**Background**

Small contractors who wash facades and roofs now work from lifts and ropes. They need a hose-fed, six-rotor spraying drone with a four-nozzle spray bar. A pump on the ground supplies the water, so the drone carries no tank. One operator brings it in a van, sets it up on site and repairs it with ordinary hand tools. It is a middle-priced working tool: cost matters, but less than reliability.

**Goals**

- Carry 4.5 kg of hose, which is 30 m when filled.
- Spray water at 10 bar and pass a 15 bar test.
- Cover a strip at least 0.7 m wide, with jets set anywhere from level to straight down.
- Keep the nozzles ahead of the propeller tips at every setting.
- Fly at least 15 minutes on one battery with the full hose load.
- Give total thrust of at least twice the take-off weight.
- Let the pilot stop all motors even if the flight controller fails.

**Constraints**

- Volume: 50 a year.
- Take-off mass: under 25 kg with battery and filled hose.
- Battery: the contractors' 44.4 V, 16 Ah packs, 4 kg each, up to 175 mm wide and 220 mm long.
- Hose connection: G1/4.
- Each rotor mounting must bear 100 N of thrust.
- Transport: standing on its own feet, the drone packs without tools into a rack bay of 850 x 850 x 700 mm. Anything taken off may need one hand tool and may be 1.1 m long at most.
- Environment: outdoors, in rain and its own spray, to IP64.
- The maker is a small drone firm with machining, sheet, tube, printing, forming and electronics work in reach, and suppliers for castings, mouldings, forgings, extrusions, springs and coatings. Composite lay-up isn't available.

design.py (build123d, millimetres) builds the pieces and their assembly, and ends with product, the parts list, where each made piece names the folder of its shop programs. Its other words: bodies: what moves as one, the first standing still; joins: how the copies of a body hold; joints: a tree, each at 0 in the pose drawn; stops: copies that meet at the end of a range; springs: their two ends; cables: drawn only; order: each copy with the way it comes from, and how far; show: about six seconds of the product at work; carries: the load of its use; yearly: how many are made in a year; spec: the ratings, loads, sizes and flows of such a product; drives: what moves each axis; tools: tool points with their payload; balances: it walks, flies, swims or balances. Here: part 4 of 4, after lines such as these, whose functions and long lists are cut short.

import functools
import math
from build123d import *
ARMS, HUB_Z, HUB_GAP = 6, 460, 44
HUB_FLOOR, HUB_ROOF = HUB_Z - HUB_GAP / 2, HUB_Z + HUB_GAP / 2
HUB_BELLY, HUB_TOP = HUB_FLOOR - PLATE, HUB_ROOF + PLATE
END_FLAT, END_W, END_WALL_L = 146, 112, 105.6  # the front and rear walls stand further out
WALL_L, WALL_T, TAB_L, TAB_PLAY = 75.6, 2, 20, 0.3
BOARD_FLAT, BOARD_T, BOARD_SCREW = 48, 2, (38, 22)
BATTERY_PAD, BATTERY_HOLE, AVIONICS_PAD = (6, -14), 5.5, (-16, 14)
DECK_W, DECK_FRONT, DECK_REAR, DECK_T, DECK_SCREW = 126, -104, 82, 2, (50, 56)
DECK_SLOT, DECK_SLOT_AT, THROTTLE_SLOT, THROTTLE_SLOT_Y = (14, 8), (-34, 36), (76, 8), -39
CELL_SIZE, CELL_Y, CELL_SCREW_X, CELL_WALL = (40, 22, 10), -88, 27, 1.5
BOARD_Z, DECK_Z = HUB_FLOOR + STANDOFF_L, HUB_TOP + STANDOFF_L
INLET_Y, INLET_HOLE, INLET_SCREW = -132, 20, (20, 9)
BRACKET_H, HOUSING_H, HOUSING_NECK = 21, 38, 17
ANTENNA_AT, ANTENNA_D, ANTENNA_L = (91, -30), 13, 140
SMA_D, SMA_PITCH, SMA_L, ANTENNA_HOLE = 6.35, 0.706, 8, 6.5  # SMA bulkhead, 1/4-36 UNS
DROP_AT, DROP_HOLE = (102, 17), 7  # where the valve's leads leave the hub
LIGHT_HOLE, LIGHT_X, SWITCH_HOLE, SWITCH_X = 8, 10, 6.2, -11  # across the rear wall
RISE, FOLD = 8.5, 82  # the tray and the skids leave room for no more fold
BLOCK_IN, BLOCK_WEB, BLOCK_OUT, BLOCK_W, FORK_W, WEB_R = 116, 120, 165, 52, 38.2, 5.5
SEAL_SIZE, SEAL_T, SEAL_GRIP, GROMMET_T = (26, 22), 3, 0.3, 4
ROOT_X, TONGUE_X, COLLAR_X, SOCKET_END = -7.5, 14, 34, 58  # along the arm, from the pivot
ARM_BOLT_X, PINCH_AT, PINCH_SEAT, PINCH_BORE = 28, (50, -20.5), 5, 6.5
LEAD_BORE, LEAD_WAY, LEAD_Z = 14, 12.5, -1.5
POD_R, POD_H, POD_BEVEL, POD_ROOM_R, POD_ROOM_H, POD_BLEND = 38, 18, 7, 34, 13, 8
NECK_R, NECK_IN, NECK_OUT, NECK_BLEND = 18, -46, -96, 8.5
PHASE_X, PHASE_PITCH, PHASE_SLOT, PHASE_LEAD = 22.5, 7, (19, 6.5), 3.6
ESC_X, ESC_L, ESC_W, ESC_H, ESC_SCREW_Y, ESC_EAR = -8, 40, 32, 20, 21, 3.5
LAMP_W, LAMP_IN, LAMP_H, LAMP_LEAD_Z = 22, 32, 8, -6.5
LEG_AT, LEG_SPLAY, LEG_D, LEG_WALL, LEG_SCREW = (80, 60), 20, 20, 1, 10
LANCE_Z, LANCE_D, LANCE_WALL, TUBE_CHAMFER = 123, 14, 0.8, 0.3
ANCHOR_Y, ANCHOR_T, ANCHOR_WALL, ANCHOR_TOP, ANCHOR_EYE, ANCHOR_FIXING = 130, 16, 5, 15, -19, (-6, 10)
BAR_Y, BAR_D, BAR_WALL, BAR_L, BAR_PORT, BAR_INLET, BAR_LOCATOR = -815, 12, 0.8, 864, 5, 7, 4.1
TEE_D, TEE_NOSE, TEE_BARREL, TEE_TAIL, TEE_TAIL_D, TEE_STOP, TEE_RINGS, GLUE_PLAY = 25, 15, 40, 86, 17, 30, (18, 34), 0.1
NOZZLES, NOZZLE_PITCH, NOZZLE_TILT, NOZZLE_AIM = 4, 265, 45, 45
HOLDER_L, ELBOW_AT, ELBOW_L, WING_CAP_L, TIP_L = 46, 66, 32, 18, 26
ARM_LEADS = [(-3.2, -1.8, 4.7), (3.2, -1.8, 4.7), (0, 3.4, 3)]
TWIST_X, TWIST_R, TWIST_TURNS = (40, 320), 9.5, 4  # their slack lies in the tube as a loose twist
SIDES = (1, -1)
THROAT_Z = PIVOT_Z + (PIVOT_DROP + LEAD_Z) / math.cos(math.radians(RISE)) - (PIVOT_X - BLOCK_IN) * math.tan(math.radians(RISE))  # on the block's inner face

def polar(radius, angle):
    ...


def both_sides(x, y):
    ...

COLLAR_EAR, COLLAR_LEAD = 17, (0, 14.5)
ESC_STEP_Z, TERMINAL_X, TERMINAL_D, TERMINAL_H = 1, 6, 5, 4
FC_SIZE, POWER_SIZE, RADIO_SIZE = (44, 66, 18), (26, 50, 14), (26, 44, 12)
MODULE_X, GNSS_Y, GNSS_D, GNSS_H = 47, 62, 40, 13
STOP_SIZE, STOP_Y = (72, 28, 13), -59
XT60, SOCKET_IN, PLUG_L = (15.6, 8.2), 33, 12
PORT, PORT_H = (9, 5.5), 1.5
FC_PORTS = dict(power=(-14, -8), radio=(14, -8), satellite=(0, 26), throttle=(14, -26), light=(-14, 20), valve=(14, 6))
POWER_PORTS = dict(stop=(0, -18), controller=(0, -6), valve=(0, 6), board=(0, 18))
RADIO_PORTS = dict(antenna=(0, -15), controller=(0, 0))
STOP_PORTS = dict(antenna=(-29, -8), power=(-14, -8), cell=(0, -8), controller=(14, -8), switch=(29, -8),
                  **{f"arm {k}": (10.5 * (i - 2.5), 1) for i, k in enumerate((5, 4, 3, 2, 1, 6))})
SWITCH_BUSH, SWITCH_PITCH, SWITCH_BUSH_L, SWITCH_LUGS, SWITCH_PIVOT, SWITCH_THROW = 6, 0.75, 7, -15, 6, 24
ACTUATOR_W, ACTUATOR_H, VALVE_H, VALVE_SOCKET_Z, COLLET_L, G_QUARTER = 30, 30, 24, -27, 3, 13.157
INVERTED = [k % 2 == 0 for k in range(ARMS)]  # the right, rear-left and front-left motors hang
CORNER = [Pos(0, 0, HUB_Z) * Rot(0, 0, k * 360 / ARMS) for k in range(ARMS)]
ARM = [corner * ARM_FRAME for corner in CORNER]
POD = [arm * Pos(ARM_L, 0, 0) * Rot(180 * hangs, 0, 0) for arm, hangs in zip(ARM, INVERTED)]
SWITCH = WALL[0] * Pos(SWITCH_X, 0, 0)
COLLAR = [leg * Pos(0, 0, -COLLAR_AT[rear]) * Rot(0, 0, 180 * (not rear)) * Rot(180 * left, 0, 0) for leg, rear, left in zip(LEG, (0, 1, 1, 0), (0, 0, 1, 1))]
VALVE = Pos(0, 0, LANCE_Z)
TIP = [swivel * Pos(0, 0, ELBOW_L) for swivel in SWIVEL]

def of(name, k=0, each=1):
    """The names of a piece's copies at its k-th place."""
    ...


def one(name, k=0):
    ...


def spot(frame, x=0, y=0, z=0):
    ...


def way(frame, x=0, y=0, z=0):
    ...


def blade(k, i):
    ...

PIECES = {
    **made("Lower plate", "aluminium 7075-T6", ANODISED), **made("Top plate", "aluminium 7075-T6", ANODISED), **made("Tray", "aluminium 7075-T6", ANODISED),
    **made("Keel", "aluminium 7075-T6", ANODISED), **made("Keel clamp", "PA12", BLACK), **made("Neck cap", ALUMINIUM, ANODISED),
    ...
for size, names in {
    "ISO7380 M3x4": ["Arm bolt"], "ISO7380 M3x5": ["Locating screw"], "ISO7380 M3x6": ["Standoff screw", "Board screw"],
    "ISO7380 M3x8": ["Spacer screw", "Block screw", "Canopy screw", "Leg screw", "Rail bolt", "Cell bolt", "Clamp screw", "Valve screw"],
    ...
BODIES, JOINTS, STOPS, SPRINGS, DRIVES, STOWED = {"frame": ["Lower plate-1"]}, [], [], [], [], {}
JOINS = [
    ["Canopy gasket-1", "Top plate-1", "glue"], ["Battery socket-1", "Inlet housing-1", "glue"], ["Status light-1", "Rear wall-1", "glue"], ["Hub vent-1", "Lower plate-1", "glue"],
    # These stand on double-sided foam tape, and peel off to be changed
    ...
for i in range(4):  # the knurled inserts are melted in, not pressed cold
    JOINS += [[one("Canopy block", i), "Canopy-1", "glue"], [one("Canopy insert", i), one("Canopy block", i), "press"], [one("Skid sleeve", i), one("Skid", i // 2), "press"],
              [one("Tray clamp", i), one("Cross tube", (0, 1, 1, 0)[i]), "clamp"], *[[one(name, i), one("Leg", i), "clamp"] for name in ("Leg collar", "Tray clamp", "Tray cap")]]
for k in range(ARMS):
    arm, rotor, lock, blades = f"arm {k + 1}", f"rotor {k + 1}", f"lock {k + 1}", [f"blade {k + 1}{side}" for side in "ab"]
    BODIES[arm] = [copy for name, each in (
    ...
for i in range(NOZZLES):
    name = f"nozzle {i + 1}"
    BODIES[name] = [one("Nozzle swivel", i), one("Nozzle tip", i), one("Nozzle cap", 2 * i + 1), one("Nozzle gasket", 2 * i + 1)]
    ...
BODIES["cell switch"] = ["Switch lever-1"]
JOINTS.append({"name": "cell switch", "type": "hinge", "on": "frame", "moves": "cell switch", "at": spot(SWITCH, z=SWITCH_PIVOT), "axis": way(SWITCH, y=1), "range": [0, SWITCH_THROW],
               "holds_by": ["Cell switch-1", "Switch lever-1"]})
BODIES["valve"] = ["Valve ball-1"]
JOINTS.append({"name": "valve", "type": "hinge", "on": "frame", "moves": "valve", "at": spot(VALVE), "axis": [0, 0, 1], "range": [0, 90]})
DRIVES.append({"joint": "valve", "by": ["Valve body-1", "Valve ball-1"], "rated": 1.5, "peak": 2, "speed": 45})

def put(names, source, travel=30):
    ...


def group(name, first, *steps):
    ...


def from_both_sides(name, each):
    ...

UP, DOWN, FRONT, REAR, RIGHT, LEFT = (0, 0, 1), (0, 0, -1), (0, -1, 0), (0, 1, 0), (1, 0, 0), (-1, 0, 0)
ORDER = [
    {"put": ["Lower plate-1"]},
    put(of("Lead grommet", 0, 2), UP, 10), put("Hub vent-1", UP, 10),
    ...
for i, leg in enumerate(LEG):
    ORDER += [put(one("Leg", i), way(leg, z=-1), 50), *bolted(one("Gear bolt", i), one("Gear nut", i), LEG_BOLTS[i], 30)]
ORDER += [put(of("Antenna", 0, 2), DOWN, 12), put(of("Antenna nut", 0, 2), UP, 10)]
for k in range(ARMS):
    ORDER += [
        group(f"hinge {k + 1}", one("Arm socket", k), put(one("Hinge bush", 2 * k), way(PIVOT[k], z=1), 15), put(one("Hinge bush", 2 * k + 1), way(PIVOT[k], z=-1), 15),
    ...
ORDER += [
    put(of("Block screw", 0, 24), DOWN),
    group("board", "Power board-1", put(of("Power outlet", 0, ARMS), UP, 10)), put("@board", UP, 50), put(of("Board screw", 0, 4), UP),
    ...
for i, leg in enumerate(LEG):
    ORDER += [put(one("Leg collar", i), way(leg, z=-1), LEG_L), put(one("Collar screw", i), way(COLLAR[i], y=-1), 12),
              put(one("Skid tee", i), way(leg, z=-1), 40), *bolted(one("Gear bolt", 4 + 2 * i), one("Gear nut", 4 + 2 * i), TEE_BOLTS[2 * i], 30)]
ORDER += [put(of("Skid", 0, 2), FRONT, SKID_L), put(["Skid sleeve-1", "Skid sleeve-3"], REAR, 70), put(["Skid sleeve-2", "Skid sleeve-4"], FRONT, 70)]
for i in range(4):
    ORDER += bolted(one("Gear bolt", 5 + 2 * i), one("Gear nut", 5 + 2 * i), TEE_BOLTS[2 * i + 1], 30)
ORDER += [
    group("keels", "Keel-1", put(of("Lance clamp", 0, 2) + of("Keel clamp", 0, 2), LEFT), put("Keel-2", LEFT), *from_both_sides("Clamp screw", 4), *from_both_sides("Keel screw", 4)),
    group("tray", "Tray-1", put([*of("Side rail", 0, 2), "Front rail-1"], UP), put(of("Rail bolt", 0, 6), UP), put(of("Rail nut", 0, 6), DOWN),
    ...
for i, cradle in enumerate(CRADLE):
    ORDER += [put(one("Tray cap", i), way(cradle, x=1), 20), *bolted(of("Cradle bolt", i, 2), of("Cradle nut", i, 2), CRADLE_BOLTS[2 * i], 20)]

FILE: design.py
for k, pod in enumerate(POD):
    up, down, out = way(pod, z=1), way(pod, z=-1), way(pod, x=1)
    ORDER += [
        put(one("Arm tube", k), out, 50), *[put(bolt, way(ARM[k], y=side), 8) for bolt, side in zip(of("Arm bolt", k, 2), SIDES)],
        put(one("Socket screw", k), way(ARM[k], y=1), 25), put(one("Tube grommet", k), out, 10),
        group(f"drive {k + 1}", one("Motor pod", k),
              put([*(one("Motor " + name, k) for name in ("base", "stator", "winding", "bell", "magnet ring")), *of("Motor bearing", k, 2)], up, 10),
              put(of("Motor screw", k, 4), down), put(one("Speed controller", k), down), put(of("Controller screw", k, 2), down)),
        put(f"@drive {k + 1}", up), put(one("Locating screw", k), up, 10), put(one("Neck cap", k), down), put(of("Neck screw", k, 4), down, 25),
        group(f"cover {k + 1}", one("Pod cover", k), put(one("Pod lamp", k), out, 10)), put(f"@cover {k + 1}", down), put(of("Cover screw", k, 4), down, 25),
        put(one("Drain plug", k), down if INVERTED[k] else up, 5),
        put(one("Propeller yoke", k), up, 10), put(of("Blade shim", k, 2), up, 15), put([blade(k, 0), blade(k, 1)], up, 15),
        put(of("Blade shim", k + ARMS, 2), up, 10), put(of("Blade damper", k, 2), up, 10),
        put(one("Propeller strap", k), up, 10), put(of("Yoke screw", k, 2) + of("Blade screw", k, 2), up, 25),
    ]
BOOM = [put("Bar tee-1", FRONT, TEE_TAIL), put("Spray bar-1", RIGHT, BAR_L), put("Tee screw-1", FRONT, 12), put("End cap-1", RIGHT, 15), put("End cap-2", LEFT, 15)]
for i in range(NOZZLES):
    nozzle = [*(one("Nozzle " + piece, i) for piece in ("holder", "strainer", "elbow", "swivel", "tip")), *of("Nozzle cap", i, 2), *of("Nozzle gasket", i, 2), one("Swivel screw", i)]
    ORDER.append(group(f"nozzle {i + 1}", nozzle, put(one("Holder seal", i), REAR, 10)))
    BOOM += [put(f"@nozzle {i + 1}", FRONT, 15), put(one("Holder cap", i), REAR, 15), put(of("Holder screw", i, 2), REAR, 15)]
ORDER += [
    group("valve", ["Valve body-1", "Valve ball-1"], {"put": ["Lance seal-1", "Tube seal-1"], "in_place": "opened"}),
    put("@valve", DOWN), *from_both_sides("Valve screw", 2), put("Feed tube-1", REAR, 25),
    group("anchor", "Hose coupling-1", {"put": ["Tube seal-2"], "in_place": "opened"}, put("Hose anchor-1", REAR)), put("@anchor", REAR), *from_both_sides("Anchor bolt", 2),
    # The boom is built on the bench and plugged in. For transport it pulls out again, with the two lance screws slack and the valve's release ring pressed
    group("boom", "Lance-1", *BOOM), put("@boom", FRONT, 260), put(of("Lance screw", 0, 2), DOWN),
]


def through(body, frame, place, direction):
    return [body, spot(frame, *place), way(frame, *direction)]


def fixed(place, direction):
    return through("frame", Location(), place, direction)


def arch(start, end, bend=12):
    """Up out of one socket, over, and down into another."""
    a, b = Vector(start), Vector(end)
    level = Vector(b.X - a.X, b.Y - a.Y)
    bend = min(bend, level.length / 2)
    step, top = level.normalized() * bend, max(a.Z, b.Z) + bend
    tops = [a + step, b - step] if level.length > 3 * bend else [(a + b) / 2]
    return [fixed(start, UP), *[fixed((p.X, p.Y, top), tuple(level)) for p in tops], fixed(end, DOWN)]


def twist(k, y, z):
    """A lead's loose turns in an arm's tube; a hanging motor's pod takes half a turn less."""
    turns, drop = (TWIST_TURNS - 0.5, 2 * LEAD_Z) if INVERTED[k] else (TWIST_TURNS, 0)

    def place(t):
        radius = math.hypot(y, z) + (TWIST_R - math.hypot(y, z)) * math.sin(math.pi * t)
        u, v = polar(radius, math.degrees(math.atan2(z, y)) + 360 * turns * t)
        return Vector(TWIST_X[0] + (TWIST_X[1] - TWIST_X[0]) * t, u, v + LEAD_Z - drop * t)

    steps = [i / (4 * turns) for i in range(1, round(4 * turns))]
    return [through(f"arm {k + 1}", ARM[k], tuple(place(t)), tuple(place(t + 0.01) - place(t - 0.01))) for t in steps]


def cable(d, colour, *points):
    return {"d": d, "finish": colour + " rubber", "through": list(points)}


def twin(d, across, *points):
    """A red and a black lead side by side."""
    step = Vector(across).normalized() * (d / 2 + 0.05)
    return [cable(d, colour, *[[body, [round(v, 3) for v in Vector(place) + step * side], direction] for body, place, direction in points])
            for side, colour in zip(SIDES, ("red", "black"))]


# Electrics
# 44.4 V rail: a 12S 16 Ah pack, which is strapped between the tray's rails in flight and is off here, plugs into the battery socket: 45 A in hover, 225 A peak.
#   Two 8 AWG leads reach the power board, and from each of its XT60 outlets two 4 mm2 leads (37 A peak) reach an 80 A speed controller, which limits its own current.
#   The white lead beside them is the two-core throttle cable. All plug into the controller, so they are threaded with bare bullet ends; these aren't drawn
#   Each controller drives its motor by three phase leads on screw terminals, which are sealed with silicone. It senses the rotor from them, and feeds its pod lamp.
#   There are no brakes or encoders.
# 5 V rail, 3 A: from the power module, behind the board's 3 A fuse, to the termination unit and to the flight controller, and from that to the status light and the receivers.
#   A third, yellow lead gives the flight controller the pack's voltage, divided by 21: on a low pack it warns, shuts the valve and lands.
#   The radio receiver's cable has four cores (5 V, ground, serial out and in), the satellite receiver's six (the same, and the compass's I2C pair).
# 12 V rail, 3 A: from the power module down the left rear leg to the valve; the flight controller's valve signal runs down the right rear leg.
#   Both plug in at the valve. Their crimped contacts are threaded through grommets and eyes before the plugs' housings go on.
# 3.7 V rail, 0.2 A: from the backup cell (three leads: plus, thermistor, minus) to the termination unit, only while the 5 V rail has failed; it then lasts 4 hours.
#   Otherwise the unit runs from 5 V and charges the cell at 0.3 A. The cell switch on the rear wall cuts the cell off for storage.
# Stop circuit: an eight-core cable (six throttles, status, ground) joins the flight controller to the termination unit, which has its own antenna and cuts
#   the six throttle leads on the pilot's stop button. A cell that is low or switched off never cuts them: the status core then forbids arming, and warns in flight.
#   The radio can also disarm the flight controller, and the battery plug can be pulled by hand.
ALONG = (1, 0, 0)
PLUG_Z = BOARD_Z + BOARD_T + XT60[1] / 2 - HUB_Z
BOARD_TOP, DECK_TOP = BOARD_Z + BOARD_T, DECK_Z + DECK_T


def port(x, y, size, place):
    return x + place[0], y + place[1], DECK_TOP + size[2] + PORT_H


fc_port = lambda name: port(0, 0, FC_SIZE, FC_PORTS[name])
power_port = lambda name: port(-MODULE_X, 0, POWER_SIZE, POWER_PORTS[name])
radio_port = lambda name: port(MODULE_X, 0, RADIO_SIZE, RADIO_PORTS[name])
stop_port = lambda name: port(0, STOP_Y, STOP_SIZE, STOP_PORTS[name])
THROTTLE_WAY = [((26, -28, 22), (1, 1, -0.3)), ((8, -26, 21), (0.2, 1, -0.1)), ((37, -52, 15), (1, -1.7, -1))]  # under the deck, to the right side, rear and front arms
CABLES = []
for k in range(ARMS):
    arm = f"arm {k + 1}"
    for (y, z, d), colour in zip(ARM_LEADS, ("black", "red", "white")):
        if y:
            start = [through("frame", CORNER[k], (BOARD_FLAT + PLUG_L, y, PLUG_Z), ALONG), through("frame", CORNER[k], (84, 1.5 * y, PLUG_Z + 2), ALONG)]
        else:
            socket = stop_port(arm)
            (u, v, w), (i, j, drop) = THROTTLE_WAY[(0, 1, 1, 0, 2, 2)[k]]
            side = math.copysign(1, socket[0])
            start = [*arch(socket, (socket[0], THROTTLE_SLOT_Y, socket[2])), fixed((socket[0], THROTTLE_SLOT_Y, DECK_Z), DOWN),
                     fixed((side * u, v, HUB_Z + w), (side * i, j, drop)), through("frame", CORNER[k], (85, 0, 5), (2, 0, -1))]
        # The hinge seal grips each lead. A fold draws 26 mm of it through the lead bush, out of the twist, which holds 35 mm
        CABLES.append(cable(d, colour, *start, *[through("frame", CORNER[k], (x, y, THROAT_Z + z), ALONG) for x in (BLOCK_IN - SEAL_T, BLOCK_IN)],
                            *[through(arm, ARM[k], (x, y, LEAD_Z + z), ALONG) for x in (ROOT_X, ARM_BOLT_X)], *twist(k, y, z),
                            *[through(arm, POD[k], (x, y, LEAD_Z + z), ALONG) for x in (NECK_IN - 20, ESC_X - ESC_L / 2)]))
    terminal_z, bend = ESC_STEP_Z - TERMINAL_H + PHASE_LEAD / 2, 11
    for y in (-PHASE_PITCH, 0, PHASE_PITCH):
        CABLES.append(cable(PHASE_LEAD, "black", *[through(arm, POD[k], (PHASE_X, y, z), DOWN) for z in (POD_H, terminal_z + bend)],
                            *[through(arm, POD[k], (x, y, terminal_z), LEFT) for x in (PHASE_X - bend, TERMINAL_X + TERMINAL_D / 2)]))
    CABLES += twin(1.2, way(POD[k], y=1), *[through(arm, POD[k], (x, 0, LAMP_LEAD_Z), ALONG) for x in (0, LAMP_IN)])

slot_x, slot_y = DECK_SLOT_AT
switch_x = THROTTLE_SLOT[0] / 2 - 5
for (x, y), colour in zip(both_sides(*BATTERY_PAD), ("red", "black")):
    CABLES.append(cable(6, colour, fixed((0.6 * x, INLET_Y, HUB_BELLY - BRACKET_H - HOUSING_H), UP), fixed((0.6 * x, INLET_Y, HUB_FLOOR + 6), UP),
                        fixed((0.7 * x, INLET_Y + 28, HUB_Z + 13), REAR), fixed((0.8 * x, y - 22, HUB_Z + 13), REAR), fixed((x, y, BOARD_TOP), DOWN)))
CABLES += [
    *twin(1.8, (3, -2, 0), fixed((*AVIONICS_PAD, BOARD_TOP), UP), fixed((slot_x - 3, slot_y, DECK_Z - 4), UP), *arch((slot_x - 3, slot_y, DECK_TOP + 14), power_port("board"))),
    *[cable(d, colour, *arch(port(-MODULE_X, y, POWER_SIZE, POWER_PORTS["controller"]), port(0, y, FC_SIZE, FC_PORTS["power"])))
      for y, d, colour in ((1.7, 1.8, "red"), (0, 1.3, "yellow"), (-1.7, 1.8, "black"))],
    *twin(1.5, (3, 2, 0), *arch(power_port("stop"), stop_port("power"), 15)),
    cable(2.5, "grey", *arch(radio_port("controller"), fc_port("radio"))),
    cable(3, "grey", *arch(fc_port("satellite"), (0, GNSS_Y - 10, DECK_TOP + GNSS_H))),
    cable(3.5, "grey", *arch(fc_port("throttle"), stop_port("controller"))),
    *[cable(1.3, colour, *arch(port(x, CELL_Y, CELL_SIZE, (0, 0)), port(x, STOP_Y, STOP_SIZE, STOP_PORTS["cell"]))) for x, colour in ((-2, "red"), (0, "yellow"), (2, "black"))],
    *twin(1.5, (2, 1, 0), *arch(fc_port("light"), (slot_x + 3, slot_y, DECK_TOP + 16)), fixed((slot_x + 3, slot_y, DECK_Z - 8), DOWN), fixed((-12, 75, HUB_Z + 2), (1, 4, 0)),
          fixed((-LIGHT_X, END_FLAT - WALL_T - 4, HUB_Z), REAR)),
    *twin(1.5, ALONG, fixed(spot(SWITCH, z=SWITCH_LUGS), FRONT), fixed((18, 80, HUB_TOP + 5), (1, -3, 0)), fixed((switch_x, THROTTLE_SLOT_Y + 8, HUB_TOP + 4), FRONT),
          fixed((switch_x, THROTTLE_SLOT_Y, DECK_TOP), UP), *arch((switch_x, THROTTLE_SLOT_Y, DECK_TOP + 14), stop_port("switch"))),
    cable(1.8, "black", fixed((*ANTENNA_AT, HUB_BELLY + SMA_L), UP), fixed((*ANTENNA_AT, HUB_TOP + 6), UP), fixed((58, -19, DECK_TOP + 22), (-3, 1, 0.3)), fixed(radio_port("antenna"), DOWN)),
    cable(1.8, "black", fixed((-ANTENNA_AT[0], ANTENNA_AT[1], HUB_BELLY + SMA_L), UP), fixed((-ANTENNA_AT[0], ANTENNA_AT[1], HUB_TOP + 6), UP),
          fixed((-42, -60, DECK_TOP + 24), (2, -1, 0.2)), fixed(stop_port("antenna"), DOWN)),
]
for side, start, collar in ((1, fc_port("valve"), COLLAR[1]), (-1, power_port("valve"), COLLAR[2])):
    down_leg = (side * math.sin(math.radians(LEG_SPLAY)), 0, -math.cos(math.radians(LEG_SPLAY)))
    eye = Vector(spot(collar, *COLLAR_LEAD))
    CABLES.extend(twin(1.6, REAR, fixed(start, UP), fixed((start[0] + side * 11, start[1] + 2, start[2] + 10.5), (side, 0.2, 0)), fixed((side * 88, 15, DECK_TOP + 11), (side, 0.1, -0.8)),
                        fixed((side * DROP_AT[0], DROP_AT[1], HUB_TOP + 2), DOWN), fixed((side * DROP_AT[0], DROP_AT[1], HUB_BELLY - 3), DOWN), fixed((side * 128, 30, 388), DOWN),
                        fixed((side * 134, 68, 335), (0, 0.6, -1)),
                        fixed(tuple(eye - Vector(down_leg) * 15), down_leg), fixed(tuple(eye + Vector(down_leg) * 60), down_leg), fixed((side * 165, 95, 150), (-side * 0.5, 0, -1)),
                        fixed((side * 90, 50, 105), (-side, -0.7, -0.1)), fixed((side * (ACTUATOR_W / 2 + PORT_H), 0, LANCE_Z + VALVE_SOCKET_Z), (-side, 0, 0))))

SPIN = {f"rotor {k + 1}": 360 if INVERTED[k] else -360 for k in range(ARMS)}  # neighbours turn opposite ways
AIM, FOLDS = [f"nozzle {i + 1}" for i in range(NOZZLES)], [f"fold {k + 1}" for k in range(ARMS)]
product = {
    "name": "Six-rotor cleaning drone with spray bar",
    "yearly": 50,
    "pieces": PIECES, "bodies": BODIES, "joins": JOINS, "joints": JOINTS, "stops": STOPS, "springs": SPRINGS, "drives": DRIVES, "order": ORDER,
    "cables": CABLES,
    "balances": True,
    "tools": [{"on": "Hose anchor-1", "at": [0, ANCHOR_Y, LANCE_Z + ANCHOR_EYE], "payload_kg": 4.5}],  # 30 m of filled hose
    "carries": [{"on": ["Tray-1"], "newtons": 40}, {"on": ["Hose anchor-1"], "newtons": 45}],  # the battery, the hose
    "show": [
        {"move": STOWED, "seconds": 0.5},
        {"move": {name: FOLD for name in FOLDS}, "seconds": 0.9},
        {"move": {name: 0 for name in FOLDS}, "seconds": 0.9},
        {"move": {**{name: 0 for name in STOWED}, **{name: -NOZZLE_AIM for name in AIM}}, "seconds": 0.6},
        {"move": SPIN, "seconds": 1},
        {"move": {**{name: 5 * turn for name, turn in SPIN.items()}, "valve": 90}, "seconds": 2, "steady": True},
        {"move": {**{name: 6 * turn for name, turn in SPIN.items()}, **{name: 0 for name in AIM}}, "seconds": 1},
    ],
    "spec": {
        "grams": 9200,
        "ip": 64,  # a bead of silicone, which isn't drawn, closes the seams of the hub's walls and the pods' covers, and the grommets round their leads
        "volts": 44.4, "mates": [["Hose coupling-1", "G1/4"]],
        "loads": [{"on": "Motor base-1", "newtons": 100, "way": way(ARM[0], z=1)}, {"on": "Motor base-2", "newtons": 100, "way": way(ARM[1], z=1)}, {"in": "Spray bar-1", "bar": 15}],
        "flows": [{"of": "water", "bar": 10, "in": spot(VALVE, y=ANCHOR_Y + 10), "out": spot(TIP[0], z=TIP_L - 8), "open": {"valve": 90}, "shut": {"valve": 0}, "bore": 3}],
    },
}
